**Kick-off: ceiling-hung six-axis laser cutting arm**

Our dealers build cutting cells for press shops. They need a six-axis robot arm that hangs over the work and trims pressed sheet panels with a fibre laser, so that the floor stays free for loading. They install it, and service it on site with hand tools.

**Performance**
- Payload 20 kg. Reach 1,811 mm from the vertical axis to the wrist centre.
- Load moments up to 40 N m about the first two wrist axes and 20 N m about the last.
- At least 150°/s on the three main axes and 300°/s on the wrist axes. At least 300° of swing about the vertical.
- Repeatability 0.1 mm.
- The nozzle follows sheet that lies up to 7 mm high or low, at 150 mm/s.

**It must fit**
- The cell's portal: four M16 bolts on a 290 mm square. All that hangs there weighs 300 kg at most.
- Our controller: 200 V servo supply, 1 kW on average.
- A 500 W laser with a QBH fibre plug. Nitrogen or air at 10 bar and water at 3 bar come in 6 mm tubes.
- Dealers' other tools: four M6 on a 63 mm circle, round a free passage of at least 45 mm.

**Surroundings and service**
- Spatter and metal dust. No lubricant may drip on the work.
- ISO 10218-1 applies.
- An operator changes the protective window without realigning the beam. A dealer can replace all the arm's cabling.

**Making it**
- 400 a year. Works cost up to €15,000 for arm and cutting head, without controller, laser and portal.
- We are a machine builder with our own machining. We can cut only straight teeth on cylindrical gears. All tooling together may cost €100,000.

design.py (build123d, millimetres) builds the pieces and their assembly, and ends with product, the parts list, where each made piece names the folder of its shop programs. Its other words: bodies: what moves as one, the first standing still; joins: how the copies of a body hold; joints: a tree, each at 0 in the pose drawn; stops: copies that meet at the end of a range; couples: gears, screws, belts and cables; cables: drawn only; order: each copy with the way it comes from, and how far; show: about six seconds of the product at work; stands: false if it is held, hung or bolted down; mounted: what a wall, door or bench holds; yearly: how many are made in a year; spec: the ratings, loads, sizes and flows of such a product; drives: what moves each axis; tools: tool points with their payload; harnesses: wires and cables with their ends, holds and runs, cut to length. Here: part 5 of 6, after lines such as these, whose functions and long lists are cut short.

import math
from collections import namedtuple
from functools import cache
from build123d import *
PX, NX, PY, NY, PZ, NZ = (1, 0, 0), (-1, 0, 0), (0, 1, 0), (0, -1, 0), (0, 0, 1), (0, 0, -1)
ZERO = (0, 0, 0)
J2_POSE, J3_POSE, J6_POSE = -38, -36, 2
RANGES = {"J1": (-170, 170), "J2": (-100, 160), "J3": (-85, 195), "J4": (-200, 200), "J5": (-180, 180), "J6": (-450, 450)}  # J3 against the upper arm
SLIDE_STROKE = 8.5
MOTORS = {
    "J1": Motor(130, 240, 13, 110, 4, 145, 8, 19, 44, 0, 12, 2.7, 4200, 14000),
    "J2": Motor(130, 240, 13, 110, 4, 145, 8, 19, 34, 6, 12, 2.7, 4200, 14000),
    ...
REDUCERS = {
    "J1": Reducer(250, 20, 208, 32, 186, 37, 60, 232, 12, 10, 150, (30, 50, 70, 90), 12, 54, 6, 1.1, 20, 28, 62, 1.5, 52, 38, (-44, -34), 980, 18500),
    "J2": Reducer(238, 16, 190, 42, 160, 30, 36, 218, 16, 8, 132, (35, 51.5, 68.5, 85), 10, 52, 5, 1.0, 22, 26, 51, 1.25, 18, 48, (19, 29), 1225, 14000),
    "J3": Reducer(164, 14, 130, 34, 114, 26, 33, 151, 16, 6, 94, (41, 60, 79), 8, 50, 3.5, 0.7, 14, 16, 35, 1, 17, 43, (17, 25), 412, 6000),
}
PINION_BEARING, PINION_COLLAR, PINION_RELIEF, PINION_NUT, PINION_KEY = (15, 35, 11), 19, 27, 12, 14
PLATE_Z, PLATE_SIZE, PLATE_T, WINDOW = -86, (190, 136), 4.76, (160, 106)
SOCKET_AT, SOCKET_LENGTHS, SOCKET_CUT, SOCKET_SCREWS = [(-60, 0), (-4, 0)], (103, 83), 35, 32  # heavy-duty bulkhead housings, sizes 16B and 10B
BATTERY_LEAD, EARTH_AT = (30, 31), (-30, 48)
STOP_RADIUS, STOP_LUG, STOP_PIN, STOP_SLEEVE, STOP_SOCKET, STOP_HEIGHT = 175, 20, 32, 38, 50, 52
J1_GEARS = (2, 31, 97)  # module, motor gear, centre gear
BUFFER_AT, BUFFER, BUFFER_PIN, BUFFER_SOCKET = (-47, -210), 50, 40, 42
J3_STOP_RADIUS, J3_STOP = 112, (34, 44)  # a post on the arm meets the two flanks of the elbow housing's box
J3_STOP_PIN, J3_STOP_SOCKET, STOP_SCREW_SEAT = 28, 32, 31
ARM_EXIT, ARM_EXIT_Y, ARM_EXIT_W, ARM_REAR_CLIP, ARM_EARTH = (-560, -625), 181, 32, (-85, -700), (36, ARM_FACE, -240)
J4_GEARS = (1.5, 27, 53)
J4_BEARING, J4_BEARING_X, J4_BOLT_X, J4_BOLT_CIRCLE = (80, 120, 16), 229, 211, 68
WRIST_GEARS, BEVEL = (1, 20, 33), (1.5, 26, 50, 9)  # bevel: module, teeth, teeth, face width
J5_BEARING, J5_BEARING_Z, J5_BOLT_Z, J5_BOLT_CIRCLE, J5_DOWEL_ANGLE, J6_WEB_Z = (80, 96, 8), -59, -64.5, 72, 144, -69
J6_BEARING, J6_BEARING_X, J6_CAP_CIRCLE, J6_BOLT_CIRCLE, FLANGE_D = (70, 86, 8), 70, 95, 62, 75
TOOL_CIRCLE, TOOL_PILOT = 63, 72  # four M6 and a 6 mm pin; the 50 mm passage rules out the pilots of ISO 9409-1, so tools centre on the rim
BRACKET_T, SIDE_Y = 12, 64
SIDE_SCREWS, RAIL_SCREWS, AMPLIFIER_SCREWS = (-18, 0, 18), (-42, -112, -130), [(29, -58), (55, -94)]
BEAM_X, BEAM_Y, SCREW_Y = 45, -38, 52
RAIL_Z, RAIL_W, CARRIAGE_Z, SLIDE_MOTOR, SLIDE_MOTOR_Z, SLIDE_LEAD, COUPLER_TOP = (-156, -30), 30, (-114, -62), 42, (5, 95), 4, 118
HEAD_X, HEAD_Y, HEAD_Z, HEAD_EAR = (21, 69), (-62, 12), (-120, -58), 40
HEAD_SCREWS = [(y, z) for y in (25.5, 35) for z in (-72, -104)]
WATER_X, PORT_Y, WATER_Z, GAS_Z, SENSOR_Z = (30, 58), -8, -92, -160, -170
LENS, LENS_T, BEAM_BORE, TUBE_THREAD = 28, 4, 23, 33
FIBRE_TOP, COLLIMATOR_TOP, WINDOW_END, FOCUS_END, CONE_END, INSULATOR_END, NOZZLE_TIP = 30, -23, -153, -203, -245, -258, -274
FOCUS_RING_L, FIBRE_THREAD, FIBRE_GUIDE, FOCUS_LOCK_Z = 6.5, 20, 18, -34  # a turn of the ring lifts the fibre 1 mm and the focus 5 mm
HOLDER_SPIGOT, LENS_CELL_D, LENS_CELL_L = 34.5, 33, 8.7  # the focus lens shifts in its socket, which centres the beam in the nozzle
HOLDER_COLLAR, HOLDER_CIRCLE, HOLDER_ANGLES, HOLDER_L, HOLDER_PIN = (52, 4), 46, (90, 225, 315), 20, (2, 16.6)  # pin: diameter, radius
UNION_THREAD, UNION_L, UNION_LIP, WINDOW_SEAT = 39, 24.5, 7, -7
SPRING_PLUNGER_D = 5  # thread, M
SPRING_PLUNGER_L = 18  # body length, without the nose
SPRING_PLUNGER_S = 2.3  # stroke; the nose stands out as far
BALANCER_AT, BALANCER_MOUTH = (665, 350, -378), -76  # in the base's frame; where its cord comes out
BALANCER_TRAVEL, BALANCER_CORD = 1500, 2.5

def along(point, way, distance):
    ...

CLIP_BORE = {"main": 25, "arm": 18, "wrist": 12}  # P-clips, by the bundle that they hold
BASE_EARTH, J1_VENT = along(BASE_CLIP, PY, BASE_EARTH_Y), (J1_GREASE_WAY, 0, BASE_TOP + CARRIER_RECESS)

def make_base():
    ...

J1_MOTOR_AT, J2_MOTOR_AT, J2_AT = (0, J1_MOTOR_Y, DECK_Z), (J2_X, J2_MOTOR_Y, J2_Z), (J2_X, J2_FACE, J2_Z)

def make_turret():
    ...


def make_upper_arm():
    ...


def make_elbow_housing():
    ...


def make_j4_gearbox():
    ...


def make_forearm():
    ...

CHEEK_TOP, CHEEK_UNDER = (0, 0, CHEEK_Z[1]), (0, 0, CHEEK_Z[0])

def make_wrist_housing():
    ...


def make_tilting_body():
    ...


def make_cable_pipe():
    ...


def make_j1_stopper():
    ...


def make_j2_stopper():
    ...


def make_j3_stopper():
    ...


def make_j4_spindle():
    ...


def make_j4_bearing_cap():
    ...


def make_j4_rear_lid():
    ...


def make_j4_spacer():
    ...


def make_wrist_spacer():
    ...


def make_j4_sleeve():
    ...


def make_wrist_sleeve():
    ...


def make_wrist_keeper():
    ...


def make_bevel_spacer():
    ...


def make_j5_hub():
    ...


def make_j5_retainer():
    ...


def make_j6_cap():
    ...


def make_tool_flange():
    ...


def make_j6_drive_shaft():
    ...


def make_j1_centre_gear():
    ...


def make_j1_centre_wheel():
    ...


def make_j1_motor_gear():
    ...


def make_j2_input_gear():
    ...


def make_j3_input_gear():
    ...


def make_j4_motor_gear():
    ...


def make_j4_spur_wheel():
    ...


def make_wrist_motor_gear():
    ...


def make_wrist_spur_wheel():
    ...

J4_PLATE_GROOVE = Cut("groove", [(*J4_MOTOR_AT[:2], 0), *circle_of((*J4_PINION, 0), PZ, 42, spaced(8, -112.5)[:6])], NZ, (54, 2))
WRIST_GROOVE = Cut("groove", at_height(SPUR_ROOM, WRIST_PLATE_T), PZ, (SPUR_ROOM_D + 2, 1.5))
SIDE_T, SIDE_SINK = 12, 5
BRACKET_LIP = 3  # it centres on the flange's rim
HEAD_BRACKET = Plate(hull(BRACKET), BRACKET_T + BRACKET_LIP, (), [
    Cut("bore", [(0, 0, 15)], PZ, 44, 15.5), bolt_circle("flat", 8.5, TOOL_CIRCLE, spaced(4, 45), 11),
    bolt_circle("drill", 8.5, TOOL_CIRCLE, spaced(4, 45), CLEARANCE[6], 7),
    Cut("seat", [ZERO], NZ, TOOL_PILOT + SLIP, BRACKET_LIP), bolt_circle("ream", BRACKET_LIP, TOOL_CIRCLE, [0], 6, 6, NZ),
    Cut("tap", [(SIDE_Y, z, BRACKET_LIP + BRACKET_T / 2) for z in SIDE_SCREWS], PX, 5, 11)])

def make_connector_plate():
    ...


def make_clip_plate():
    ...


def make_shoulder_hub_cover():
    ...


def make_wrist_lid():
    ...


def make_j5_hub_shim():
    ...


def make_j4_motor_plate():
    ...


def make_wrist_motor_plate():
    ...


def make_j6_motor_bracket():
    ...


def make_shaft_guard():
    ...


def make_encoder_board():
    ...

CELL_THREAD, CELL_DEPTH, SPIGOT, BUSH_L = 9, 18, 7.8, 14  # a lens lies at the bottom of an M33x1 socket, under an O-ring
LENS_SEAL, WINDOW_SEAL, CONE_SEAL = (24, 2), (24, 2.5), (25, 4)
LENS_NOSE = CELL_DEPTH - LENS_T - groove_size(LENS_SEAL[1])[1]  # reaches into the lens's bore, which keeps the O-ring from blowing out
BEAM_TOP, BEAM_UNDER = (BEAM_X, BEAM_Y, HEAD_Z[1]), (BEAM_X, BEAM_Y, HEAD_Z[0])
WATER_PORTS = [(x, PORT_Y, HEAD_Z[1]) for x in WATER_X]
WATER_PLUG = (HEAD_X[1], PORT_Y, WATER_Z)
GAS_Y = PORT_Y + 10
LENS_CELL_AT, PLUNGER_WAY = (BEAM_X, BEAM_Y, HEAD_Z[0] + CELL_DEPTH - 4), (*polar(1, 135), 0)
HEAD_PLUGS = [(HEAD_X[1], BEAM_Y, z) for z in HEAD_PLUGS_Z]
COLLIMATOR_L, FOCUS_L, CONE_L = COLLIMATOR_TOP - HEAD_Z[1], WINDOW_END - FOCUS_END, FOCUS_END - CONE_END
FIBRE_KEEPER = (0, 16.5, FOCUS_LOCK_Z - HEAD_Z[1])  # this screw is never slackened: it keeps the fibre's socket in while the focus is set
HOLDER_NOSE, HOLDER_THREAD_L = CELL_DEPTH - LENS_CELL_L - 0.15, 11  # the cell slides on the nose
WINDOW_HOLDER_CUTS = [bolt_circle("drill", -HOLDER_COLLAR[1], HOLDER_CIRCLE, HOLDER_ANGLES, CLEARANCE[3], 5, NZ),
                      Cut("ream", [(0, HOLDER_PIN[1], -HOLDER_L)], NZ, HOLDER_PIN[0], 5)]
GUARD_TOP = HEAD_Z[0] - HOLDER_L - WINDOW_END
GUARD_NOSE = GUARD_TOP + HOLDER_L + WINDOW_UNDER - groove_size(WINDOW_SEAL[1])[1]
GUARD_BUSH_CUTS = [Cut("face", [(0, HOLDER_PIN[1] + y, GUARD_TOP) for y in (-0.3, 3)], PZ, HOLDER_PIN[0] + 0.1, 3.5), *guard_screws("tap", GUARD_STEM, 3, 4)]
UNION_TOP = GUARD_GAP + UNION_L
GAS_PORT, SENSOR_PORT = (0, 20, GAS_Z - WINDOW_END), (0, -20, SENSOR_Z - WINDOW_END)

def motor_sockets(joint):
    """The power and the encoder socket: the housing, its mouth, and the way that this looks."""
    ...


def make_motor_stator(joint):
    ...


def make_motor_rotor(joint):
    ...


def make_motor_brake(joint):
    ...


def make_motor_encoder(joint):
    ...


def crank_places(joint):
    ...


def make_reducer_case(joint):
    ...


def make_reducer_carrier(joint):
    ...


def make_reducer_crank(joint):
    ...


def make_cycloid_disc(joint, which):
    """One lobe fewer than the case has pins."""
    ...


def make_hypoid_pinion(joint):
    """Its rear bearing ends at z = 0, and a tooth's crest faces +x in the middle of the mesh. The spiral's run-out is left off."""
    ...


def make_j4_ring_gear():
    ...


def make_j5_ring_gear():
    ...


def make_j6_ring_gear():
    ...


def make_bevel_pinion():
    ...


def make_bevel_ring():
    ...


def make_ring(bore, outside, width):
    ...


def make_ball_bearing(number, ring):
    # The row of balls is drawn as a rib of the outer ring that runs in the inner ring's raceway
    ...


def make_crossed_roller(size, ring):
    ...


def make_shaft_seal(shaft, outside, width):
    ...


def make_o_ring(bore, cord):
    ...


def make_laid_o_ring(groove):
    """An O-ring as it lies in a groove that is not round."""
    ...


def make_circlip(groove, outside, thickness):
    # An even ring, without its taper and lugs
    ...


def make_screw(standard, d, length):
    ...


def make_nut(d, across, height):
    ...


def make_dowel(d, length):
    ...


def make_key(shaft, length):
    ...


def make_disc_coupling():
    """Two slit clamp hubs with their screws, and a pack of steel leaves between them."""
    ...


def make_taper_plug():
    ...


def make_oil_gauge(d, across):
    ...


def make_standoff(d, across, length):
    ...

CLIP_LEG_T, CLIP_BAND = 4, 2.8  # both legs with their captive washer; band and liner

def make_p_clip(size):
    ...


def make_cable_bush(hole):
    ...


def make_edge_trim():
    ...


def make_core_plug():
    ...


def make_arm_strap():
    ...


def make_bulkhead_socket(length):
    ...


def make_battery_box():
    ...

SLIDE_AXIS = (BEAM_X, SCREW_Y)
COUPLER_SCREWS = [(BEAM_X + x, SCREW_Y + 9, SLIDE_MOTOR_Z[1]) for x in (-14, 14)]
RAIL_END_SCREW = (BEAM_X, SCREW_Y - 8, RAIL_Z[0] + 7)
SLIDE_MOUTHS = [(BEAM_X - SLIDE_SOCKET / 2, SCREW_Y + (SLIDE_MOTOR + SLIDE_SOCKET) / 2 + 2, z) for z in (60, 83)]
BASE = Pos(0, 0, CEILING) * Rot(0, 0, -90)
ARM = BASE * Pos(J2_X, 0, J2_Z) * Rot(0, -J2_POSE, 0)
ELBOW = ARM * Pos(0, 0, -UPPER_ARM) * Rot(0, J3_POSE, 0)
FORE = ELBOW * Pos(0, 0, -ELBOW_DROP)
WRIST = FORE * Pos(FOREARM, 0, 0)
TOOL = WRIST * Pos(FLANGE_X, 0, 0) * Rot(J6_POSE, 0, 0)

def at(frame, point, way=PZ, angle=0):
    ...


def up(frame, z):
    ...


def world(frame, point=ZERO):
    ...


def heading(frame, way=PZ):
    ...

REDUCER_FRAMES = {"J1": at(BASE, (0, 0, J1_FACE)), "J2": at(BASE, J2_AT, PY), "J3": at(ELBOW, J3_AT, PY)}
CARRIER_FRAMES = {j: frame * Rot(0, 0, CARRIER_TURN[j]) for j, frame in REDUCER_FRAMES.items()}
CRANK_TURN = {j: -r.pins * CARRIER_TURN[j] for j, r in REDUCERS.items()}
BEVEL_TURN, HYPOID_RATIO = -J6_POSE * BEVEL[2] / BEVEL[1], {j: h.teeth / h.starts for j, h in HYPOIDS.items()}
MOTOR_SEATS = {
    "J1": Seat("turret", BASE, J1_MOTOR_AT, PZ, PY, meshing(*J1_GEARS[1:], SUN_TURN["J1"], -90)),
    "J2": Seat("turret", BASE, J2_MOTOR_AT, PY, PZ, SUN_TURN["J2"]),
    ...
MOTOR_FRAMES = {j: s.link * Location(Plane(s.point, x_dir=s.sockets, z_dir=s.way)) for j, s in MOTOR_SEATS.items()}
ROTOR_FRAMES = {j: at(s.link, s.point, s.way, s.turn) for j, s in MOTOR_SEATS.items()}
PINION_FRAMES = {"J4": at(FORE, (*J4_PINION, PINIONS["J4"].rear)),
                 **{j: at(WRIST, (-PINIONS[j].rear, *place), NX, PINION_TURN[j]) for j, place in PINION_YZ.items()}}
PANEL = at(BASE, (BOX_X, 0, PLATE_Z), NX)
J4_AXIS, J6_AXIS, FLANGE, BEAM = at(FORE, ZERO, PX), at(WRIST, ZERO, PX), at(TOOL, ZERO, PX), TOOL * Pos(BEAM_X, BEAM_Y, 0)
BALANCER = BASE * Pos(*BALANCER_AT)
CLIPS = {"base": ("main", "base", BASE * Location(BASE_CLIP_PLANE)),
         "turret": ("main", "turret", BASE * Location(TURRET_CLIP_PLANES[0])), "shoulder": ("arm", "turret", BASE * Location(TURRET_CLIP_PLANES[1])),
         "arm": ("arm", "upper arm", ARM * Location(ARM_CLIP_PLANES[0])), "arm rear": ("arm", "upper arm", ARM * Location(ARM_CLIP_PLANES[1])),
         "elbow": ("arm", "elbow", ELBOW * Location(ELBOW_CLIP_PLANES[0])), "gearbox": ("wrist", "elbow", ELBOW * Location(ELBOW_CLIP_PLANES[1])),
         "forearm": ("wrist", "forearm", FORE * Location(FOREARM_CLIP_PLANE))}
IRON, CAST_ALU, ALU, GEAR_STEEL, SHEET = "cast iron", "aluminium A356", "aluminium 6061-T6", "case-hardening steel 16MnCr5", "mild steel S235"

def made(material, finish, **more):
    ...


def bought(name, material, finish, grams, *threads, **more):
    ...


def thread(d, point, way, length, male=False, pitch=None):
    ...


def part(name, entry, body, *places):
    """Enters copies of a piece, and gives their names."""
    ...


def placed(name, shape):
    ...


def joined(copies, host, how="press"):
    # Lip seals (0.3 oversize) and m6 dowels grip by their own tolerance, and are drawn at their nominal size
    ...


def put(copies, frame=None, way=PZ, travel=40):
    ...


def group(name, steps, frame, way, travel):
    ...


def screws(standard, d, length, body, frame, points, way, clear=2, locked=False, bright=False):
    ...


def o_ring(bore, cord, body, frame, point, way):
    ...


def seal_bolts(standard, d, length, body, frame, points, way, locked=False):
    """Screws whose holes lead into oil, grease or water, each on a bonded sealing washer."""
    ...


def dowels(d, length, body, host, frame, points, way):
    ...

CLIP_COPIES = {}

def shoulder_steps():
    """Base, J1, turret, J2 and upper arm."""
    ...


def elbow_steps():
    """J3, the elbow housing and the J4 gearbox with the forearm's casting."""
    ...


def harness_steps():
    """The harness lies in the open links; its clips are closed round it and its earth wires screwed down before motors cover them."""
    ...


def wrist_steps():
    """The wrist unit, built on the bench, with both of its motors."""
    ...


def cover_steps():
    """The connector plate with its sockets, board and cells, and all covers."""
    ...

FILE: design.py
def head_steps():
    """Bracket, height slide, cutting head, and the balancer that carries its lines."""
    silver, bracket = "clear anodised aluminium", up(FLANGE, -BRACKET_LIP)
    fine = lambda z, way, length, male=False, d=TUBE_THREAD: thread(d, (0, 0, z), way, length, male, 1)
    spigot = fine(2, PZ, SPIGOT - 2, True)
    optic = lambda name: bought(f"{name}, fused silica, {LENS} mm, coated for 1070 nm", "glass", "clear", 6)
    holder_frame, tube_frame = up(BEAM, HEAD_Z[0]), up(BEAM, WINDOW_END)
    fitting = lambda name, finish: bought(name, "brass", finish, 7, thread(5, ZERO, NZ, 4, True))
    sockets, holder = [thread(TUBE_THREAD, BEAM_TOP, NZ, CELL_THREAD, pitch=1)], [fine(-HOLDER_L, PZ, HOLDER_THREAD_L, True, UNION_THREAD)]
    sprung, pressed = "spring plunger M5 x 18, pin, socket, steel, 5 to 18 N", SPRING_PLUNGER_S / 2
    nose = at(at(TOOL, LENS_CELL_AT, PLUNGER_WAY), (0, 0, LENS_CELL_D / 2 + pressed), NZ)
    sleeve = thread(SPRING_PLUNGER_D, (0, 0, -SPRING_PLUNGER_L), PZ, SPRING_PLUNGER_L, True)
    plunger = part("Centring plunger body", bought(sprung, "mild steel", "blackened steel", 1.72, sleeve), "head", nose)
    plunger += part("Centring plunger pin", bought(sprung, "hardened steel", "hardened steel", 0.174), "head", up(nose, -pressed))
    top, cell_frame, cone_frame = up(BEAM, COLLIMATOR_TOP), up(BEAM, HEAD_Z[0] + HOLDER_NOSE), up(BEAM, FOCUS_END)
    fibre = [
        put(part("Fibre socket", bought("QBH fibre socket, M20x1", "stainless steel 304", "#4a5f9e paint", 130, fine(-2, PZ, 10, True, FIBRE_THREAD)),
                 "head", top)),
        put(part("Focus ring", made(ALU, silver, threads=[fine(0, PZ, FOCUS_RING_L, d=FIBRE_THREAD)]), "head", top), BEAM, NZ)]
    cell = [put(part("Lens cell", made(ALU, "black anodised"), "head", cell_frame)),
            put(part("Focus lens", optic("focus lens f 170"), "head", up(cell_frame, 2)), BEAM), o_ring(26, 2, "head", cell_frame, (0, 0, 3.6 + LENS_T), PZ)]
    guard = [
        put(part("Focus tube", made(ALU, silver, threads=[fine(-FOCUS_L, PZ, 8)]), "head", tube_frame)),
        put(part("Union nut", made(ALU, silver, threads=[fine(UNION_TOP, NZ, UNION_TOP - GUARD_TOP, d=UNION_THREAD)]), "head", tube_frame), BEAM),
        put(joined(part("Guard bush", made("phenolic laminate", "#6b4423 plastic"), "head", tube_frame), "Focus tube-1", "glue"), BEAM),
        *(screws("ISO4026", 3, 6, "head", tube_frame, [along(cut.points[0], cut.way, -0.9)], cut.way, 10, locked=True) for cut in GUARD_BUSH_CUTS[1:])]
    cone = [
        put(part("Nozzle cone", made("stainless steel 303", "stainless steel", threads=[spigot, fine(-CONE_L, PZ, 8, d=12)]), "head", cone_frame)),
        put(joined(part("Electrode bush", made("acetal (POM)", "white plastic"), "head", up(cone_frame, SPIGOT - BUSH_L)), "Nozzle cone-1"), BEAM),
        put(joined(part("Sensor electrode", made("brass C360", "brass"), "head", cone_frame), "Electrode bush-1"), BEAM, PZ, 50)]
    head = [
        put(part("Head body", made(ALU, silver, threads=sockets), "head", TOOL)),
        # Both lenses turn their crowns to the parallel beam between them.
        put(part("Collimating lens", optic("collimating lens f 75"), "head", at(BEAM, (0, 0, HEAD_Z[1] - CELL_DEPTH + LENS_T), NZ)), BEAM),
        o_ring(*LENS_SEAL, "head", BEAM, (0, 0, HEAD_Z[1] - LENS_NOSE), PZ),
        put(part("Collimator tube", made(ALU, silver, threads=[fine(-2, NZ, SPIGOT - 2, True)]), "head", up(BEAM, HEAD_Z[1])), BEAM),
        *group("fibre socket", fibre, BEAM, PZ, 30), screws("ISO4026", 4, 8, "head", BEAM, [(0, -7 - FIBRE_GUIDE / 2, FOCUS_LOCK_Z)], NY, bright=True),
        screws("ISO7380", 4, 10, "head", up(BEAM, HEAD_Z[1]), [FIBRE_KEEPER], PY, locked=True), *group("lens cell", cell, BEAM, NZ, 30),
        put(part("Window holder", made(ALU, silver, threads=holder), "head", holder_frame), BEAM, NZ),
        screws("ISO4762", 3, 10, "head", holder_frame, WINDOW_HOLDER_CUTS[0].points, NZ, bright=True),
        dowels(HOLDER_PIN[0], 8, "head", "Window holder-1", holder_frame, [(0, HOLDER_PIN[1], 5 - HOLDER_L)], NZ),
        *(screws("ISO4026", 4, 8, "head", TOOL, [along(LENS_CELL_AT, way, LENS_CELL_D / 2 + 8)], way, locked=True, bright=True) for way in (PX, NY)),
        *group("centring plunger", [put(plunger)], TOOL, PLUNGER_WAY, 30),
        screws("ISO7380", 3, 4, "head", TOOL, HEAD_PLUGS, PX, bright=True),
        put(part("Protective window", optic("protective window"), "head", at(holder_frame, (0, 0, WINDOW_SEAT), NZ)), BEAM, NZ),
        o_ring(*WINDOW_SEAL, "head", tube_frame, (0, 0, GUARD_NOSE), NZ), *group("focus tube", guard, BEAM, NZ, 40),
        o_ring(*CONE_SEAL, "head", BEAM, (0, 0, FOCUS_END + SPIGOT), NZ),
        *group("nozzle cone", cone, BEAM, NZ, 50),
        put(part("Nozzle insulator", bought("ceramic nozzle insulator with sprung contact pin", "ceramic", "#d9d4c8 plastic", 12, fine(0, PZ, 6, True, 12),
                                            fine(INSULATOR_END - CONE_END, PZ, 7, d=8)), "head", up(BEAM, CONE_END)), BEAM, NZ),
        put(part("Nozzle", made("copper", "chrome", threads=[fine(1.6, PZ, 3.9, True, 8)]), "head", up(BEAM, INSULATOR_END)), BEAM, NZ),
        put(part("Water fitting", fitting("push-in fitting M5, 6 mm tube, straight", "nickel"), "head", *(at(TOOL, p) for p in WATER_PORTS)), TOOL, PZ, 10),
        *seal_bolts("ISO7380", 5, 6, "head", TOOL, [WATER_PLUG], PX),
        put(part("Gas fitting", fitting("push-in elbow M5, 6 mm tube, 20 bar", "nickel"), "head", tube_frame * Location(Plane(GAS_PORT, x_dir=PZ, z_dir=PY))),
            TOOL, PY, 10),
        put(part("Sensor socket", bought("gas-tight angled SMA socket M5, sprung contact pin", "brass", "black plastic", 9, thread(5, ZERO, NZ, 8.5, True)),
                 "head", tube_frame * Location(Plane(SENSOR_PORT, x_dir=NX, z_dir=NY))), TOOL, NY, 10)]
    unit = f"ball screw slide {RAIL_W} mm, {2 * SLIDE_STROKE:.0f} mm stroke, {SLIDE_LEAD} mm lead, with 100 W 0.32 N m servo motor, brake and encoder"
    rail_holes = [*(thread(5, (BEAM_X, SIDE_Y, z), NY, 5.5) for z in RAIL_SCREWS), thread(3, RAIL_END_SCREW, PY, 6)]
    slide = part("Slide rail", bought(unit, "steel", "black paint", 480, *rail_holes), "flange", TOOL)
    slide += part("Slide motor", bought(unit, "steel", "black paint", 520, *(thread(3, p, NZ, 9) for p in COUPLER_SCREWS)), "flange", TOOL)
    slide += part("Slide ball screw", bought(unit, "steel", "ground steel", 190), "slide screw", TOOL * Pos(*SLIDE_AXIS))
    slide += part("Slide carriage",
                  bought(unit, "aluminium", silver, 150, *(thread(4, (BEAM_X + RAIL_W / 2, y, z), NX, 10) for y, z in HEAD_SCREWS)), "head", TOOL)
    coupler = bought("multi-coupling for three 6 mm tubes and 14 contacts, with leads to slide and sensor", "aluminium", silver, 90)
    spring = "spring balancer 3 to 5 kg, 1.5 m of cord, with hose clamp"
    # The lines draw the hook out against the spring in the drum, which winds it home again; spring and wound cord are not drawn
    balancer = part("Balancer housing", bought(spring, "aluminium", "#e8a50c paint", 700), "base", BALANCER)
    balancer += part("Balancer drum", bought(spring, "steel", "black paint", 350), "base", at(BALANCER, (0, -15, 0), NY))
    balancer += part("Balancer hook", bought(spring, "steel", "zinc steel", 110), "hook", up(BALANCER, BALANCER_MOUTH))
    outer = SIDE_Y + SIDE_T
    return [
        dowels(6, 12, "flange", "Tool flange-1", FLANGE, [(TOOL_CIRCLE / 2, 0, -7)], PZ),
        put(part("Head bracket", made(ALU, "black anodised"), "flange", bracket), FLANGE),
        screws("ISO4762", 6, 16, "flange", bracket, HEAD_BRACKET.cuts[1].points, PZ),
        put(part("Head side plate", made(ALU, silver), "flange", at(TOOL, (0, outer, 0), NY)), TOOL, PY),
        screws("ISO4762", 5, 16, "flange", TOOL, [(BRACKET_T / 2, outer - SIDE_SINK, z) for z in SIDE_SCREWS], PY),
        *group("height slide", [put(slide)], TOOL, PX, 60), screws("ISO4762", 5, 12, "flange", TOOL, [(BEAM_X, outer - SIDE_SINK, z) for z in RAIL_SCREWS], PY),
        screws("ISO7380", 3, 4, "flange", TOOL, [RAIL_END_SCREW], NY, bright=True),
        put(part("Line coupler", coupler, "flange", TOOL), TOOL), screws("ISO4762", 3, 16, "flange", TOOL, [along(p, PZ, 9) for p in COUPLER_SCREWS], PZ),
        put(part("Sensor amplifier", bought("capacitive height sensor amplifier with driven guard, 24 V", "aluminium", silver, 110), "flange", TOOL), TOOL, PY),
        screws("ISO4762", 4, 30, "flange", TOOL, [(x, outer + 24, z) for x, z in AMPLIFIER_SCREWS], PY),
        *group("cutting head", head, TOOL, PX, 70), screws("ISO4762", 4, 16, "head", TOOL, [(HEAD_X[1], y, z) for y, z in HEAD_SCREWS], PX),
        *group("balancer", [put(balancer)], BASE, NZ, 40)]


ORDER = [*shoulder_steps(), *elbow_steps(), *harness_steps(), *wrist_steps(), *cover_steps(), *head_steps()]


# ================================================================ joints, gearing and drives
def hinge(name, base, frame, moves=None, pose=0):
    limits = {"range": [end - pose for end in RANGES[name]]} if name in RANGES else {}
    return {"name": name, "type": "hinge", "on": base, "moves": moves or name, "at": world(frame), "axis": heading(frame), **limits}


def couple(follows, drive, ratio, follower, driver, **more):
    return {"follows": follows, "drive": drive, "ratio": ratio, "between": [follower, driver], **more}


JOINTS = [
    hinge("J1", "base", REDUCER_FRAMES["J1"], "turret"), hinge("J2", "turret", at(BASE, J2_AT, NY), "upper arm", J2_POSE),
    hinge("J3", "upper arm", REDUCER_FRAMES["J3"], "elbow", J3_POSE),
    hinge("J4", "elbow", up(J4_AXIS, J4_BEARING_X), "forearm"), hinge("J5", "forearm", WRIST, "tilting body"),
    hinge("J6", "tilting body", up(J6_AXIS, J6_BEARING_X), "flange", J6_POSE),
    {"name": "height", "type": "slide", "on": "flange", "moves": "head",
     "at": world(TOOL, (*SLIDE_AXIS, sum(CARRIAGE_Z) / 2)), "axis": heading(TOOL), "range": [-SLIDE_STROKE, SLIDE_STROKE]},
    {"name": "balancer", "type": "cord", "on": "base", "moves": "hook", "at": world(up(BALANCER, BALANCER_MOUTH)), "axis": heading(BALANCER, NZ),
     "range": [0, BALANCER_TRAVEL], "holds_by": "load"},
    hinge("slide screw", "flange", TOOL * Pos(*SLIDE_AXIS)), hinge("J1 centre gear", "base", up(REDUCER_FRAMES["J1"], -50)),
    hinge("J6 bevel shaft", "tilting body", at(WRIST, CHEEK_TOP, NZ)),
    *(hinge(f"{j} rotor", seat.body, ROTOR_FRAMES[j]) for j, seat in MOTOR_SEATS.items()),
    *(hinge(f"{j} pinion", MOTOR_SEATS[j].body, frame) for j, frame in PINION_FRAMES.items()),
]
REDUCTION = {j: 1 + r.pins * r.planet / r.sun for j, r in REDUCERS.items()}
SPUR = {"J1": J1_GEARS[2] / J1_GEARS[1], "J4": J4_GEARS[2] / J4_GEARS[1], "J5": WRIST_GEARS[2] / WRIST_GEARS[1]}
RATIOS = {"J1": REDUCTION["J1"] * SPUR["J1"], "J2": REDUCTION["J2"], "J3": REDUCTION["J3"],
          "J4": SPUR["J4"] * HYPOID_RATIO["J4"], "J5": SPUR["J5"] * HYPOID_RATIO["J5"], "J6": SPUR["J5"] * HYPOID_RATIO["J6"] * BEVEL[2] / BEVEL[1]}
COUPLES = []
for j, r in REDUCERS.items():
    cranks = [at(CARRIER_FRAMES[j], (*p, 0), PZ, CRANK_TURN[j]) for p in crank_places(j)]
    for k, frame in enumerate(cranks, 1):
        JOINTS.append(hinge(f"{j} crank {k}", "base" if j == "J1" else "upper arm", frame))
    for side, sign in zip("AB", (1, -1)):
        JOINTS.append(hinge(f"{j} disc {side}", f"{j} crank 1", cranks[0] * Pos(sign * r.throw, 0, -10)))
        COUPLES.append(couple(f"{j} disc {side}", j, -r.pins, f"{j} cycloid disc {side}-1", f"{j} reducer case-1", unit=True))
    COUPLES += [couple(f"{j} crank {k}", f"{j} disc A", -1, f"{j} reducer crank gear-{k}", f"{j} cycloid disc A-1", unit=True) for k in (1, 2, 3)]
COUPLES += [
    couple("slide screw", "height", -360 / SLIDE_LEAD, "Slide ball screw-1", "Slide carriage-1", unit=True),
    couple("J1 centre gear", "J1 crank 1", -REDUCERS["J1"].planet / REDUCERS["J1"].sun, "J1 centre gear-1", "J1 reducer crank gear-1"),
    # A planet couple's ratio is that of the two hinges, the carrier's turn included, and not of the teeth alone
    couple("J1 rotor", "J1 centre gear", -RATIOS["J1"] / (REDUCTION["J1"] - 1), "J1 motor gear-1", "J1 centre wheel-1", planet=True),
    *(couple(f"{j} rotor", f"{j} crank 1", -REDUCTION[j] / REDUCERS[j].pins, f"{j} input gear-1",
             f"{j} reducer crank gear-1", planet=True) for j in ("J2", "J3")),
    couple("J4 pinion", "J4", -HYPOID_RATIO["J4"], "J4 hypoid pinion-1", "J4 ring gear-1"),
    couple("J4 rotor", "J4 pinion", SPUR["J4"], "J4 motor gear-1", "J4 spur wheel-1"),
    couple("J5 pinion", "J5", -HYPOID_RATIO["J5"], "J5 hypoid pinion-1", "J5 ring gear-1"),
    couple("J5 rotor", "J5 pinion", SPUR["J5"], "Wrist motor gear-2", "Wrist spur wheel-1"),
    couple("J6 bevel shaft", "J6", -BEVEL[2] / BEVEL[1], "J6 bevel pinion-1", "J6 bevel ring gear-1"),
    couple("J6 pinion", "J6 bevel shaft", HYPOID_RATIO["J6"], "J6 hypoid pinion-1", "J6 ring gear-1"),
    couple("J6 rotor", "J6 pinion", SPUR["J5"], "Wrist motor gear-1", "Wrist spur wheel-2"),
]
SPEEDS = {"J1": 195, "J2": 175, "J3": 180, "J4": 360, "J5": 360, "J6": 550}
HYPOID_EFFICIENCY = 0.65
RATED = {j: REDUCERS[j].rated if j in REDUCERS else round(m.torque * RATIOS[j] * HYPOID_EFFICIENCY) for j, m in MOTORS.items()}
DRIVES = [{"joint": j, "by": [f"{j} motor stator-1", f"{j} motor rotor-1"], "rated": RATED[j], "peak": round(2.5 * RATED[j]),
           "speed": SPEEDS[j], "brake": True, **({"with": "J5"} if j == "J6" else {})} for j in MOTORS]
DRIVES.append({"joint": "height", "by": ["Slide motor-1", "Slide ball screw-1"], "rated": 400, "peak": 1000, "speed": 175, "brake": True})


# ================================================================ wiring
# The controller stands in a cabinet of its own, with the breaker, a fuse for each rail, the stop button and the contactors that cut the drives;
# its cables end at the base. Motor currents are those of each joint's rated torque, and 2.5 times that for the seconds of its peak.
#   Servo amplifiers 1 to 6, 200 V: U, V, W and earth of each motor, through the power socket; 12.5 A for J1, 14 A for J2, 5 A for J3, 3 A for the wrist.
#   Protective earth: the power socket's leading contact, bonded to the connector plate; base and upper arm have earth wires of their own.
#   Brake outputs 1 to 6, 90 V DC, 0.3 A each, through the power socket.
#   Encoder rail, 5 V, 1.5 A, and six RS-485 inputs: signal socket, encoder board, screened pairs to each encoder; the screens are earthed at the board.
#   Back-up rail, 6 V, 0.2 mA, from the four cells through a fuse on the encoder board.
#   Height control in the laser's cabinet, 48 V 3 A for the slide's motor, 24 V 0.3 A for its brake and the sensor amplifier: through the line coupler.
MOTOR_WIRES = {"J1": ("AWG12", 12.5), "J2": ("4 mm2", 14), "J3": ("AWG18", 5), "J4": ("AWG20", 3), "J5": ("AWG20", 3), "J6": ("AWG20", 3)}
POWER_PLUGS, PLUG_EXITS = ("M17 6", "M23 6"), {"J5": PY}  # servo power plugs, 630 V, with a leading earth contact; one is angled
SHOULDER_LOOP, ELBOW_LOOP = 740, 850
ENCODER_PINS = {j: ["SCREEN", "+5V", "GND", "VBAT", "GND", f"{j}_A", f"{j}_B"] for j in MOTORS}
LINK_PINS = ["+5V_IN", "+5V_IN", *(f"{j}_A" for j in MOTORS), "GND", "GND", *(f"{j}_B" for j in MOTORS)]


def wire_end(copy, by, frame, point, way, **more):
    return {"on": copy, "by": by, "at": world(frame, point), "out": heading(frame, way), **more}


def breakout(frame, point, way):
    return {"at": world(frame, point), "along": heading(frame, way)}


def led(frame, *points):
    return [world(frame, p) for p in points]


def sleeved(*via):
    return {"via": list(via), "cover": "sleeve"}


def panel_socket(copy, where, pins, amps):
    return wire_end("Connector plate-1", f"heavy-duty {pins}", PANEL, (*SOCKET_AT[where], PLATE_T - 12), NZ, drawn=copy, amps=amps)


def arm_harness():
    ends = {"power": panel_socket("Power socket-1", 0, 41, 16),  # 41 is the leading earth contact
            "earth": wire_end("Connector plate-1", "ring M4", PANEL, (*EARTH_AT, 0), NY, row=heading(PANEL, NZ)),
            "base earth": wire_end("Base-1", "ring M5", BASE, BASE_EARTH, NX, row=heading(BASE)),
            "arm earth": wire_end("Upper arm-1", "ring M5", ARM, ARM_EARTH, PZ, row=heading(ARM, NY))}
    wires, cables = [["PE", f"power.{pin}", f"{end}.1", f"{size} flex green-yellow"]
                     for pin, end, size in ((41, "earth", "4 mm2"), (37, "base earth", "4 mm2"), (38, "arm earth", "AWG16"))], []
    for k, (j, (size, amps)) in enumerate(MOTOR_WIRES.items()):
        frame, (power, signal), label = MOTOR_FRAMES[j], motor_sockets(j), f"marker sleeve {j}"
        row, angled = heading(frame, PZ if power[2] == PX else PX), {"exit": heading(MOTOR_SEATS[j].link, PLUG_EXITS[j])} if j in PLUG_EXITS else {}
        ends[f"{j} power"] = wire_end(f"{j} motor stator-1", POWER_PLUGS[amps > 10], frame, *power[1:], row=row, keyed=label, **angled)
        ends[f"{j} encoder"] = wire_end(f"{j} motor encoder-1", "M8 8", frame, *signal[1:], keyed=label)
        ends[f"{j} board"] = {"board": "Encoder board-1", "ref": j, "keyed": label}
        cores = [(f"{j}_U", size, "brown", amps), (f"{j}_V", size, "black", amps), (f"{j}_W", size, "grey", amps), ("PE", size, "green-yellow", 0),
                 (f"{j}_BRAKE+", "AWG22", "red", 0.3), (f"{j}_BRAKE-", "AWG22", "blue", 0.3)]
        wires += [[net, f"power.{6 * k + pin}", f"{j} power.{pin}", f"{gauge} flex {colour}", load] for pin, (net, gauge, colour, load) in enumerate(cores, 1)]
        colours = ("drain", "red 0.25 mm2", "black 0.25 mm2", "yellow", "blue", "white", "green")
        cables.append({"kind": "7x0.14 screened robot cable, three twisted pairs and drain wire", "d": 4.6, "from": f"{j} board", "to": f"{j} encoder",
                       "cores": [[net, str(pin), str(pin), colour, 0.25 * (pin > 1)] for pin, (net, colour) in enumerate(zip(ENCODER_PINS[j], colours), 1)]})
    holds = {where: {"by": CLIP_COPIES[where], **breakout(place, (0, 0, CLIP_BORE[size] / 2 + CLIP_BAND), PY)} for where, (size, _, place) in CLIPS.items()}
    holds |= {"panel fork": breakout(BASE, (-134, 0, -35), PX), "turret fork": breakout(BASE, (-15, 24.5, -514), (-0.2, 0, -1)),
              "elbow fork": breakout(ELBOW, (-14, 63, -168), (1, 0, -0.55)), "wrist fork": breakout(FORE, (620, 4, 42), PX)}
    # Outside the base every motor wire lies in a sleeve of silicone-coated glass fibre, its second insulation and its shield against spatter.
    # Through J1 and J4 the sleeve is slack and the wires are untied, so that each twists by itself.
    runs = [
        ["power", 130, "panel fork"], ["power", 70, "earth"], ["power", 165, "base earth"],
        *([f"{j} board", length, "panel fork"] for j, length in zip(MOTORS, (95, 100, 105, 110, 115, 125))),
        sleeved("panel fork", 26, "base"), sleeved("base", 545, *led(BASE, (-22, 0, -55), (0, 0, -200), (0, 3, -355)), "turret"),
        sleeved("turret", 33, "turret fork"),
        sleeved("turret fork", 113, *led(BASE, (-14, -12, -556)), "J1 power"), ["turret fork", 105, *led(BASE, (-10, -5, -565)), "J1 encoder"],
        sleeved("turret fork", 200, *led(BASE, (10, 0, -550), (32, -22, -490)), "J2 power"),
        ["turret fork", 435, *led(BASE, (15, 5, -560), (55, -10, -490), (90, -75, -400), (135, -150, -390)), "J2 encoder"],
        sleeved("turret fork", 33, "shoulder"), ["arm", 55, "arm earth"],
        sleeved("shoulder", SHOULDER_LOOP, *led(BASE, (-70, 55, -600), (-200, 130, -600), (-250, 165, -670), (-190, 140, -750), (-90, 122, -745)), "arm"),
        sleeved("arm", 635, *led(ARM, (33, 155, -184), (20, 195, -215), (-20, 185, -480), (-70, 181, -592)), "arm rear"),
        sleeved("arm rear", ELBOW_LOOP, *led(ELBOW, (-120, 175, 60), (-200, 160, -30), (-170, 110, -130)), "elbow"), sleeved("elbow", 35, "elbow fork"),
        sleeved("elbow fork", 130, *led(ELBOW, (20, 30, -160)), "J3 power"), ["elbow fork", 240, *led(ELBOW, (25, 20, -180), (10, -70, -150)), "J3 encoder"],
        sleeved("elbow fork", 205, *led(ELBOW, (50, 55, -130), (80, 60, -65)), "J4 power"),
        ["elbow fork", 280, *led(ELBOW, (60, 48, -135), (102, 52, -30)), "J4 encoder"],
        sleeved("elbow fork", 47, "gearbox"), sleeved("gearbox", 628, *led(FORE, (125, 10, 0), (300, 0, 0), (470, 2, 24)), "forearm"),
        sleeved("forearm", 24, "wrist fork"), sleeved("wrist fork", 125, *led(FORE, (650, 22, 34), (630, 36, 26)), "J5 power"),
        ["wrist fork", 205, *led(FORE, (662, -22, 30), (628, -46, 24), (592, -32, 38)), "J5 encoder"],
        sleeved("wrist fork", 285, *led(FORE, (658, 22, 24), (618, 30, 0), (520, 0, 22)), "J6 power"),
        ["wrist fork", 350, *led(FORE, (664, 28, 24), (618, 42, -2), (520, 20, -8), (450, -8, 4)), "J6 encoder"]]
    return {"name": "Arm", "after": "Cap screw M5x14-4", "ends": ends, "holds": holds, "runs": runs, "wires": wires, "cables": cables}


def panel_harnesses():
    colour = lambda net: {"+5V_IN": "red", "GND": "black"}.get(net, "white" if net.endswith("A") else "green")
    return [{"name": "Signal link", "after": "Encoder board-1",
             "ends": {"socket": panel_socket("Signal socket-1", 1, 42, 10), "board": {"board": "Encoder board-1", "ref": "J7"}},
             "runs": [{"via": ["socket", 100, "board"], "cover": "twisted"}],
             "wires": [[net, f"socket.{pin}", f"board.{pin}", f"AWG24 flex {colour(net)}",
                        0.75 if net in ("+5V_IN", "GND") else 0.05] for pin, net in enumerate(LINK_PINS, 1)]},
            {"name": "Battery lead", "after": "Encoder board-1", "runs": [["box", 100, "board"]],
             "ends": {"box": wire_end("Battery box-1", "lead", PANEL, (*BATTERY_LEAD, -3), NZ), "board": {"board": "Encoder board-1", "ref": "J8"}},
             "wires": [["CELLS", "box.1", "board.1", "AWG24 red", 0.01], ["GND", "box.2", "board.2", "AWG24 black", 0.01]]}]


def head_harnesses():
    def hose(name, x, fitting, point, *via):
        ends = {"coupler": wire_end("Line coupler-1", "fitting", TOOL, (x, SCREW_Y - 27, SLIDE_MOTOR_Z[1]), NZ),
                "head": wire_end(fitting, "fitting", TOOL, point, PZ)}
        return {"name": name, "ends": ends, "runs": [["coupler", *via, "head"]], "cables": [{"kind": "PU hose 6x4", "d": 6, "from": "coupler", "to": "head"}]}

    def slide_lead(name, mouth, y, length, kind, d, cores):
        ends = {"motor": wire_end("Slide motor-1", f"M8 {len(cores)}", TOOL, mouth, NX),
                "coupler": wire_end("Line coupler-1", "lead", TOOL, (BEAM_X - 20, y, SLIDE_MOTOR_Z[1] + 4.5), NX)}
        cable = {"kind": kind, "d": d, "from": "coupler", "to": "motor",
                 "cores": [[f"SLIDE_{net}", str(pin), str(pin), colour, amps] for pin, (net, colour, amps) in enumerate(cores, 1)]}
        return {"name": name, "ends": ends, "runs": [["coupler", length, "motor"]], "cables": [cable]}

    amplifier = lambda by, z, way: wire_end("Sensor amplifier-1", by, TOOL, (42, SIDE_Y + SIDE_T + 12, z), way)
    return [*(hose(f"Water {way}", x, f"Water fitting-{k}", (x, PORT_Y, HEAD_Z[1] + 18), 165) for k, (way, x) in enumerate(zip(("in", "out"), WATER_X), 1)),
            hose("Cutting gas", BEAM_X - 1, "Gas fitting-1", (BEAM_X, GAS_Y, GAS_Z + 14), 275, *led(TOOL, *((BEAM_X, GAS_Y, z) for z in HEAD_Z[::-1]))),
            slide_lead("Slide power", SLIDE_MOUTHS[0], 36, 125, "4x0.34 screened cable", 4.9,
                       [("U", "brown", 3), ("V", "white", 3), ("W", "blue", 3), ("EARTH", "black", 0)]),
            slide_lead("Slide encoder and brake", SLIDE_MOUTHS[1], 29, 115, "6x0.14 screened cable, three twisted pairs", 4.2,
                       [("+5V", "brown", 0.2), ("GND", "white", 0.2), ("A", "green", 0.05), ("B", "yellow", 0.05),
                        ("BRAKE+", "grey", 0.2), ("BRAKE-", "pink", 0.2)]),
            {"name": "Sensor lead", "ends": {"nozzle": wire_end("Sensor socket-1", "SMA", BEAM, (-10, SENSOR_PORT[1] - 10, SENSOR_Z), NX),
                                             "amplifier": amplifier("SMA", -100, NZ)},
             "runs": [["nozzle", 230, *led(TOOL, (-5, -30, -178), (15, 60, -175)), "amplifier"]],
             "cables": [{"kind": "coax", "d": 2.5, "from": "nozzle", "to": "amplifier"}]},
            {"name": "Amplifier lead", "ends": {"amplifier": amplifier("M8 4", -52, PZ),
                                                "coupler": wire_end("Line coupler-1", "lead", TOOL, (BEAM_X, SCREW_Y + 15, SLIDE_MOTOR_Z[1] + 4.5), PY)},
             "runs": [["amplifier", 145, "coupler"]],
             "cables": [{"kind": "4x0.14 screened cable", "d": 3.6, "from": "coupler", "to": "amplifier",
                         "cores": [[net, str(pin), str(pin), colour,
                                    0.1] for pin, (net, colour) in enumerate((("+24V", "brown"), ("TOUCH", "white"), ("0V", "blue"), ("HEIGHT", "black")),
                                            1)]}]}]


HARNESSES = [arm_harness(), *panel_harnesses(), *head_harnesses()]

# The laser source's own supply bundle and fibre are clamped to the balancer's hook. With its cord drawn out they reach 2.4 m from the balancer,
# and the cell's zone limits keep the head within that. Their slack run from the hook to the source is left out
HOOK = world(BALANCER, (0, 0, -108))
LASER_LINES = [
    {"d": 26, "finish": "black rubber",
     "through": [["hook", HOOK, heading(BASE, (0.4, 0, -1))], ["base", world(BASE, (810, 290, -810)), heading(BASE, (0.1, -0.25, -1))],
                                                    ["flange", world(TOOL, (BEAM_X, SCREW_Y - 10, COUPLER_TOP)), heading(TOOL, (-0.25, -0.2, -1))]]},
    {"d": 12, "finish": "black rubber",
     "through": [["hook", world(BALANCER, (22, 0, -100)), heading(BASE, (0.55, 0, -1))],
                 ["base", world(BASE, (870, 270, -930)), heading(BASE, (0.05, -0.3, -1))],
                                                    ["head", world(BEAM, (0, 0, FIBRE_TOP)), heading(BEAM, NZ)]]}]
CORD = {"d": BALANCER_CORD, "finish": "steel",
        "through": [[body, world(up(BALANCER, BALANCER_MOUTH + z)), heading(BALANCER, NZ)] for body, z in (("base", 0), ("hook", -10))]}

if __name__ == "__main__":
    assembly = Compound(children=[
        *placed("Cable pipe", make_cable_pipe()),  # Cable pipe
        *placed("O-ring 56x2", make_o_ring(56, 2)),  # O-ring 56x2
        *placed("J1 centre wheel", make_j1_centre_wheel()),  # J1 centre wheel
        *placed("J1 centre gear", make_j1_centre_gear()),  # J1 centre gear
        *placed("Set screw M6x10, thread lock", make_screw("ISO4026", 6, 10)),  # Set screw M6x10, thread lock
        *placed("J1 reducer case", make_reducer_case("J1")),  # J1 reducer case
        *placed("J1 reducer carrier", make_reducer_carrier("J1")),  # J1 reducer carrier
        *placed("J1 reducer crank gear", make_reducer_crank("J1")),  # J1 reducer crank gear
        *placed("J1 cycloid disc A", make_cycloid_disc("J1", 0)),  # J1 cycloid disc A
        *placed("J1 cycloid disc B", make_cycloid_disc("J1", 1)),  # J1 cycloid disc B
        *placed("Dowel 10x20", make_dowel(10, 20)),  # Dowel 10x20
        *placed("Cap screw M5x16", make_screw("ISO4762", 5, 16)),  # Cap screw M5x16
        *placed("Bearing 6810 inner ring", make_ball_bearing("6810", "inner")),  # Bearing 6810 inner ring
        *placed("Bearing 6810 outer ring", make_ball_bearing("6810", "outer")),  # Bearing 6810 outer ring
        *placed("Circlip 50", make_circlip(47, 56, 2)),  # Circlip 50
        *placed("Turret", make_turret()),  # Turret
        *placed("O-ring 208x2.5", make_o_ring(208, 2.5)),  # O-ring 208x2.5
        *placed("Cap screw M10x35", make_screw("ISO4762", 10, 35)),  # Cap screw M10x35
        *placed("Lip seal 50x72", make_shaft_seal(50, 72, 8)),  # Lip seal 50x72
        *placed("Cable bush 44", make_cable_bush(44)),  # Cable bush 44
        *placed("J1 stopper", make_j1_stopper()),  # J1 stopper
        *placed("J1 buffer sleeve", make_ring(STOP_PIN - 1, STOP_SLEEVE, 38)),  # J1 buffer sleeve
        *placed("Cap screw M12x120, thread lock", make_screw("ISO4762", 12, 120)),  # Cap screw M12x120, thread lock
        *placed("Grease plug", make_taper_plug()),  # Grease plug
        *placed("Sealing washer M8", make_ring(8.7, 13, 1)),  # Sealing washer M8
        *placed("Cap screw M8x10", make_screw("ISO4762", 8, 10)),  # Cap screw M8x10
        *placed("Clip plate", make_clip_plate()),  # Clip plate
        *placed("Cap screw M6x14, thread lock", make_screw("ISO4762", 6, 14)),  # Cap screw M6x14, thread lock
        *placed("Upper arm", make_upper_arm()),  # Upper arm
        *placed("O-ring 150x2", make_o_ring(150, 2)),  # O-ring 150x2
        *placed("O-ring 108x2", make_o_ring(108, 2)),  # O-ring 108x2
        *placed("J2 stopper", make_j2_stopper()),  # J2 stopper
        *placed("J2 buffer sleeve", make_ring(BUFFER_PIN - 1, BUFFER, BUFFER)),  # J2 buffer sleeve
        *placed("J3 stopper", make_j3_stopper()),  # J3 stopper
        *placed("J3 buffer sleeve", make_ring(J3_STOP_PIN - 1, *J3_STOP)),  # J3 buffer sleeve
        *placed("Cap screw M12x90, thread lock", make_screw("ISO4762", 12, 90)),  # Cap screw M12x90, thread lock
        *placed("Cap screw M12x80, thread lock", make_screw("ISO4762", 12, 80)),  # Cap screw M12x80, thread lock
        *placed("Cable bush 50", make_cable_bush(50)),  # Cable bush 50

        *placed("Edge trim", make_edge_trim()),  # Edge trim
        *placed("Core plug", make_core_plug()),  # Core plug
        *placed("Arm strap", make_arm_strap()),  # Arm strap
        *placed("Base", make_base()),  # Base
        *placed("O-ring 6x1.5", make_o_ring(6, 1.5)),  # O-ring 6x1.5
        *placed("O-ring 172x2.5", make_o_ring(172, 2.5)),  # O-ring 172x2.5
        *placed("Cap screw M12x45, thread lock", make_screw("ISO4762", 12, 45)),  # Cap screw M12x45, thread lock
        *placed("O-ring 190x2.5", make_o_ring(190, 2.5)),  # O-ring 190x2.5
        *placed("J2 reducer case", make_reducer_case("J2")),  # J2 reducer case
        *placed("J2 reducer carrier", make_reducer_carrier("J2")),  # J2 reducer carrier
        *placed("J2 reducer crank gear", make_reducer_crank("J2")),  # J2 reducer crank gear
        *placed("J2 cycloid disc A", make_cycloid_disc("J2", 0)),  # J2 cycloid disc A
        *placed("J2 cycloid disc B", make_cycloid_disc("J2", 1)),  # J2 cycloid disc B
        *placed("Cap screw M8x30", make_screw("ISO4762", 8, 30)),  # Cap screw M8x30
        *placed("Hard washer M10", make_ring(10.5, 18, 1.6)),  # Hard washer M10
        *placed("Cap screw M10x45, thread lock", make_screw("ISO4762", 10, 45)),  # Cap screw M10x45, thread lock
        *placed("J2 input gear", make_j2_input_gear()),  # J2 input gear
        *placed("Cap screw M6x80, thread lock", make_screw("ISO4762", 6, 80)),  # Cap screw M6x80, thread lock
        *placed("O-ring 110x2.5", make_o_ring(110, 2.5)),  # O-ring 110x2.5
        *placed("J2 motor stator", make_motor_stator("J2")),  # J2 motor stator
        *placed("J2 motor rotor", make_motor_rotor("J2")),  # J2 motor rotor
        *placed("J2 motor brake", make_motor_brake("J2")),  # J2 motor brake
        *placed("J2 motor encoder", make_motor_encoder("J2")),  # J2 motor encoder
        *placed("Cap screw M8x25", make_screw("ISO4762", 8, 25)),  # Cap screw M8x25
        *placed("Elbow housing", make_elbow_housing()),  # Elbow housing
        *placed("O-ring 130x2.5", make_o_ring(130, 2.5)),  # O-ring 130x2.5
        *placed("J3 reducer case", make_reducer_case("J3")),  # J3 reducer case
        *placed("J3 reducer carrier", make_reducer_carrier("J3")),  # J3 reducer carrier
        *placed("J3 reducer crank gear", make_reducer_crank("J3")),  # J3 reducer crank gear
        *placed("J3 cycloid disc A", make_cycloid_disc("J3", 0)),  # J3 cycloid disc A
        *placed("J3 cycloid disc B", make_cycloid_disc("J3", 1)),  # J3 cycloid disc B
        *placed("Dowel 6x12", make_dowel(6, 12)),  # Dowel 6x12
        *placed("Cap screw M6x25", make_screw("ISO4762", 6, 25)),  # Cap screw M6x25
        *placed("Dowel 8x20", make_dowel(8, 20)),  # Dowel 8x20
        *placed("J4 spindle", make_j4_spindle()),  # J4 spindle
        *placed("J4 bearing inner ring", make_crossed_roller(J4_BEARING, "inner")),  # J4 bearing inner ring
        *placed("J4 bearing outer ring", make_crossed_roller(J4_BEARING, "outer")),  # J4 bearing outer ring
        *placed("Shim 80x92", make_ring(80, 92, 1)),  # Shim 80x92
        *placed("J4 ring gear", make_j4_ring_gear()),  # J4 ring gear
        *placed("J4 bearing cap", make_j4_bearing_cap()),  # J4 bearing cap
        *placed("Lip seal 100x120", make_shaft_seal(100, 120, 12)),  # Lip seal 100x120
        *placed("J4 rear lid", make_j4_rear_lid()),  # J4 rear lid
        *placed("Lip seal 55x72", make_shaft_seal(55, 72, 8)),  # Lip seal 55x72
        *placed("Forearm", make_forearm()),  # Forearm
        *placed("O-ring 85x2", make_o_ring(85, 2)),  # O-ring 85x2
        *placed("O-ring 55x1.5", make_o_ring(55, 1.5)),  # O-ring 55x1.5
        *placed("J4 motor plate", make_j4_motor_plate()),  # J4 motor plate
        *placed("O-ring 115x2", make_laid_o_ring(J4_PLATE_GROOVE)),  # O-ring 115x2
        *placed("J4 gearbox", make_j4_gearbox()),  # J4 gearbox
        *placed("O-ring 123x2", make_o_ring(123, 2)),  # O-ring 123x2
        *placed("Cap screw M5x20", make_screw("ISO4762", 5, 20)),  # Cap screw M5x20
        *placed("Cap screw M6x70, thread lock", make_screw("ISO4762", 6, 70)),  # Cap screw M6x70, thread lock
        *placed("O-ring 100x2", make_o_ring(100, 2)),  # O-ring 100x2
        *placed("J4 hypoid pinion", make_hypoid_pinion("J4")),  # J4 hypoid pinion
        *placed("Bearing 7202B inner ring", make_ball_bearing("7202B", "inner")),  # Bearing 7202B inner ring
        *placed("Bearing 7202B outer ring", make_ball_bearing("7202B", "outer")),  # Bearing 7202B outer ring
        *placed("J4 spacer", make_j4_spacer()),  # J4 spacer
        *placed("J4 sleeve", make_j4_sleeve()),  # J4 sleeve
        *placed("Key for shaft 15", make_key(15, PINION_KEY)),  # Key for shaft 15
        *placed("J4 spur wheel", make_j4_spur_wheel()),  # J4 spur wheel
        *placed("Thin nut M12, thread lock", make_nut(12, 18, 6)),  # Thin nut M12, thread lock
        *placed("Oil gauge M16", make_oil_gauge(16, 21)),  # Oil gauge M16
        *placed("Oil gauge M10", make_oil_gauge(10, 14)),  # Oil gauge M10
        *placed("Button screw M8x10", make_screw("ISO7380", 8, 10)),  # Button screw M8x10
        *placed("J4 motor gear", make_j4_motor_gear()),  # J4 motor gear
        *placed("Washer 5.5x18", make_ring(5.5, 18, 2)),  # Washer 5.5x18
        *placed("Cap screw M5x12, thread lock", make_screw("ISO4762", 5, 12)),  # Cap screw M5x12, thread lock
        *placed("Hard washer M8", make_ring(8.4, 15, 1.6)),  # Hard washer M8
        *placed("Cap screw M8x35, thread lock", make_screw("ISO4762", 8, 35)),  # Cap screw M8x35, thread lock
        *placed("J3 input gear", make_j3_input_gear()),  # J3 input gear
        *placed("Cap screw M6x50, thread lock", make_screw("ISO4762", 6, 50)),  # Cap screw M6x50, thread lock
        *placed("J3 motor stator", make_motor_stator("J3")),  # J3 motor stator
        *placed("J3 motor rotor", make_motor_rotor("J3")),  # J3 motor rotor
        *placed("J3 motor brake", make_motor_brake("J3")),  # J3 motor brake
        *placed("J3 motor encoder", make_motor_encoder("J3")),  # J3 motor encoder
        *placed("Cap screw M10x50", make_screw("ISO4762", 10, 50)),  # Cap screw M10x50
        *placed("O-ring 70x1.5", make_o_ring(70, 1.5)),  # O-ring 70x1.5
        *placed("J4 motor stator", make_motor_stator("J4")),  # J4 motor stator
        *placed("J4 motor rotor", make_motor_rotor("J4")),  # J4 motor rotor
        *placed("J4 motor brake", make_motor_brake("J4")),  # J4 motor brake
        *placed("J4 motor encoder", make_motor_encoder("J4")),  # J4 motor encoder
        *placed("Cap screw M5x14", make_screw("ISO4762", 5, 14)),  # Cap screw M5x14
        *placed("J1 motor gear", make_j1_motor_gear()),  # J1 motor gear
        *placed("Washer 10.5x25", make_ring(10.5, 25, 4)),  # Washer 10.5x25
        *placed("Nut M10, thread lock", make_nut(10, 16, 8.4)),  # Nut M10, thread lock
        *placed("Bearing 6806 inner ring", make_ball_bearing("6806", "inner")),  # Bearing 6806 inner ring
        *placed("Bearing 6806 outer ring", make_ball_bearing("6806", "outer")),  # Bearing 6806 outer ring
        *placed("Circlip 30", make_circlip(28.6, 33.6, 1.5)),  # Circlip 30
        *placed("Cable clip main", make_p_clip("main")),  # Cable clip main
        *placed("Cap screw M6x10, thread lock", make_screw("ISO4762", 6, 10)),  # Cap screw M6x10, thread lock
        *placed("Cable clip arm", make_p_clip("arm")),  # Cable clip arm
        *placed("Cable clip wrist", make_p_clip("wrist")),  # Cable clip wrist
        *placed("Earth washer M5", make_ring(5.3, 10, 1.5)),  # Earth washer M5
        *placed("Cap screw M5x10", make_screw("ISO4762", 5, 10)),  # Cap screw M5x10
        *placed("J1 motor stator", make_motor_stator("J1")),  # J1 motor stator
        *placed("J1 motor rotor", make_motor_rotor("J1")),  # J1 motor rotor
        *placed("J1 motor brake", make_motor_brake("J1")),  # J1 motor brake
        *placed("J1 motor encoder", make_motor_encoder("J1")),  # J1 motor encoder
        *placed("Tool flange", make_tool_flange()),  # Tool flange
        *placed("Dowel 4x22", make_dowel(4, 22)),  # Dowel 4x22
        *placed("J6 bearing inner ring", make_crossed_roller(J6_BEARING, "inner")),  # J6 bearing inner ring
        *placed("J6 bearing outer ring", make_crossed_roller(J6_BEARING, "outer")),  # J6 bearing outer ring
        *placed("Shim 70x75", make_ring(70, 75, 1)),  # Shim 70x75
        *placed("J6 bevel ring gear", make_bevel_ring()),  # J6 bevel ring gear
        *placed("Sealing washer M4", make_ring(4.5, 7, 1)),  # Sealing washer M4
        *placed("Cap screw M4x25, thread lock", make_screw("ISO4762", 4, 25)),  # Cap screw M4x25, thread lock
        *placed("J6 cap", make_j6_cap()),  # J6 cap
        *placed("Lip seal 75x85", make_shaft_seal(75, 85, 4)),  # Lip seal 75x85
        *placed("Tilting body", make_tilting_body()),  # Tilting body
        *placed("O-ring 86x1.5", make_o_ring(86, 1.5)),  # O-ring 86x1.5
        *placed("Cap screw M3x12", make_screw("ISO4762", 3, 12)),  # Cap screw M3x12
        *placed("Lip seal 55x68", make_shaft_seal(55, 68, 8)),  # Lip seal 55x68
        *placed("Sealing washer M6", make_ring(6.7, 10, 1)),  # Sealing washer M6
        *placed("Button screw M6x8", make_screw("ISO7380", 6, 8)),  # Button screw M6x8
        *placed("J5 hub", make_j5_hub()),  # J5 hub
        *placed("O-ring 78x1.5", make_o_ring(78, 1.5)),  # O-ring 78x1.5
        *placed("J5 bearing inner ring", make_crossed_roller(J5_BEARING, "inner")),  # J5 bearing inner ring
        *placed("J5 bearing outer ring", make_crossed_roller(J5_BEARING, "outer")),  # J5 bearing outer ring
        *placed("Dowel 4x30", make_dowel(4, 30)),  # Dowel 4x30
        *placed("Bearing 7906 inner ring", make_ball_bearing("7906", "inner")),  # Bearing 7906 inner ring
        *placed("Bearing 7906 outer ring", make_ball_bearing("7906", "outer")),  # Bearing 7906 outer ring
        *placed("Bevel spacer", make_bevel_spacer()),  # Bevel spacer
        *placed("Shim 30x35", make_ring(30, 35, 1)),  # Shim 30x35
        *placed("J6 bevel pinion", make_bevel_pinion()),  # J6 bevel pinion
        *placed("J5 retainer", make_j5_retainer()),  # J5 retainer
        *placed("Lip seal 85x95", make_shaft_seal(85, 95, 4)),  # Lip seal 85x95
        *placed("Wrist motor plate", make_wrist_motor_plate()),  # Wrist motor plate
        *placed("O-ring 79x1.5", make_laid_o_ring(WRIST_GROOVE)),  # O-ring 79x1.5
        *placed("Bearing 6800 inner ring", make_ball_bearing("6800", "inner")),  # Bearing 6800 inner ring
        *placed("Bearing 6800 outer ring", make_ball_bearing("6800", "outer")),  # Bearing 6800 outer ring
        *placed("Lip seal 10x16", make_shaft_seal(10, 16, 4)),  # Lip seal 10x16
        *placed("J6 drive shaft", make_j6_drive_shaft()),  # J6 drive shaft
        *placed("Key for shaft 9", make_key(9, 12)),  # Key for shaft 9
        *placed("Wrist motor gear", make_wrist_motor_gear()),  # Wrist motor gear
        *placed("Washer 3.2x12", make_ring(3.2, 12, 1)),  # Washer 3.2x12
        *placed("Cap screw M3x8, thread lock", make_screw("ISO4762", 3, 8)),  # Cap screw M3x8, thread lock
        *placed("O-ring 50x1.5", make_o_ring(50, 1.5)),  # O-ring 50x1.5
        *placed("J5 motor stator", make_motor_stator("J5")),  # J5 motor stator
        *placed("J5 motor rotor", make_motor_rotor("J5")),  # J5 motor rotor
        *placed("J5 motor brake", make_motor_brake("J5")),  # J5 motor brake
        *placed("J5 motor encoder", make_motor_encoder("J5")),  # J5 motor encoder
        *placed("Cap screw M4x12", make_screw("ISO4762", 4, 12)),  # Cap screw M4x12
        *placed("Wrist housing", make_wrist_housing()),  # Wrist housing
        *placed("Countersunk screw M4x12", make_screw("ISO10642", 4, 12)),  # Countersunk screw M4x12
        *placed("Shim 80x85", make_ring(80, 85, 1)),  # Shim 80x85
        *placed("J5 hub shim", make_j5_hub_shim()),  # J5 hub shim
        *placed("J5 ring gear", make_j5_ring_gear()),  # J5 ring gear
        *placed("Cap screw M4x30, thread lock", make_screw("ISO4762", 4, 30)),  # Cap screw M4x30, thread lock
        *placed("J6 ring gear", make_j6_ring_gear()),  # J6 ring gear
        *placed("Washer 6.6x30", make_ring(6.6, 30, 4)),  # Washer 6.6x30
        *placed("Cap screw M6x16, thread lock", make_screw("ISO4762", 6, 16)),  # Cap screw M6x16, thread lock
        *placed("J5 hypoid pinion", make_hypoid_pinion("J5")),  # J5 hypoid pinion
        *placed("Wrist spacer", make_wrist_spacer()),  # Wrist spacer
        *placed("Wrist sleeve", make_wrist_sleeve()),  # Wrist sleeve
        *placed("J6 hypoid pinion", make_hypoid_pinion("J6")),  # J6 hypoid pinion
        *placed("Wrist keeper", make_wrist_keeper()),  # Wrist keeper
        *placed("Wrist spur wheel", make_wrist_spur_wheel()),  # Wrist spur wheel
        *placed("O-ring 108x1.5", make_o_ring(108, 1.5)),  # O-ring 108x1.5
        *placed("Wrist lid", make_wrist_lid()),  # Wrist lid
        *placed("Countersunk screw M3x8", make_screw("ISO10642", 3, 8)),  # Countersunk screw M3x8
        *placed("J6 coupling", make_disc_coupling()),  # J6 coupling
        *placed("J6 motor bracket", make_j6_motor_bracket()),  # J6 motor bracket
        *placed("Shaft guard", make_shaft_guard()),  # Shaft guard
        *placed("Button screw M4x8, thread lock", make_screw("ISO7380", 4, 8)),  # Button screw M4x8, thread lock
        *placed("Dowel 3x12", make_dowel(3, 12)),  # Dowel 3x12
        *placed("J6 motor stator", make_motor_stator("J6")),  # J6 motor stator
        *placed("J6 motor rotor", make_motor_rotor("J6")),  # J6 motor rotor
        *placed("J6 motor brake", make_motor_brake("J6")),  # J6 motor brake
        *placed("J6 motor encoder", make_motor_encoder("J6")),  # J6 motor encoder
        *placed("Cap screw M4x16", make_screw("ISO4762", 4, 16)),  # Cap screw M4x16
        *placed("Cap screw M5x50, thread lock", make_screw("ISO4762", 5, 50)),  # Cap screw M5x50, thread lock
        *placed("Cap screw M4x20, thread lock", make_screw("ISO4762", 4, 20)),  # Cap screw M4x20, thread lock
        *placed("Connector plate", make_connector_plate()),  # Connector plate
        *placed("Power socket", make_bulkhead_socket(SOCKET_LENGTHS[0])),  # Power socket
        *placed("Signal socket", make_bulkhead_socket(SOCKET_LENGTHS[1])),  # Signal socket
        *placed("Cap screw M4x8", make_screw("ISO4762", 4, 8)),  # Cap screw M4x8
        *placed("Earth washer", make_ring(4.3, 8, 1.3)),  # Earth washer
        *placed("Cap screw M4x6", make_screw("ISO4762", 4, 6)),  # Cap screw M4x6
        *placed("Battery box", make_battery_box()),  # Battery box
        *placed("Standoff M3x10", make_standoff(3, 5.5, 10)),  # Standoff M3x10
        *placed("Encoder board", make_encoder_board()),  # Encoder board
        *placed("Cap screw M3x8", make_screw("ISO4762", 3, 8)),  # Cap screw M3x8
        *placed("Cap screw M5x12", make_screw("ISO4762", 5, 12)),  # Cap screw M5x12
        *placed("Shoulder hub cover", make_shoulder_hub_cover()),  # Shoulder hub cover
        *placed("Button screw M4x10", make_screw("ISO7380", 4, 10)),  # Button screw M4x10
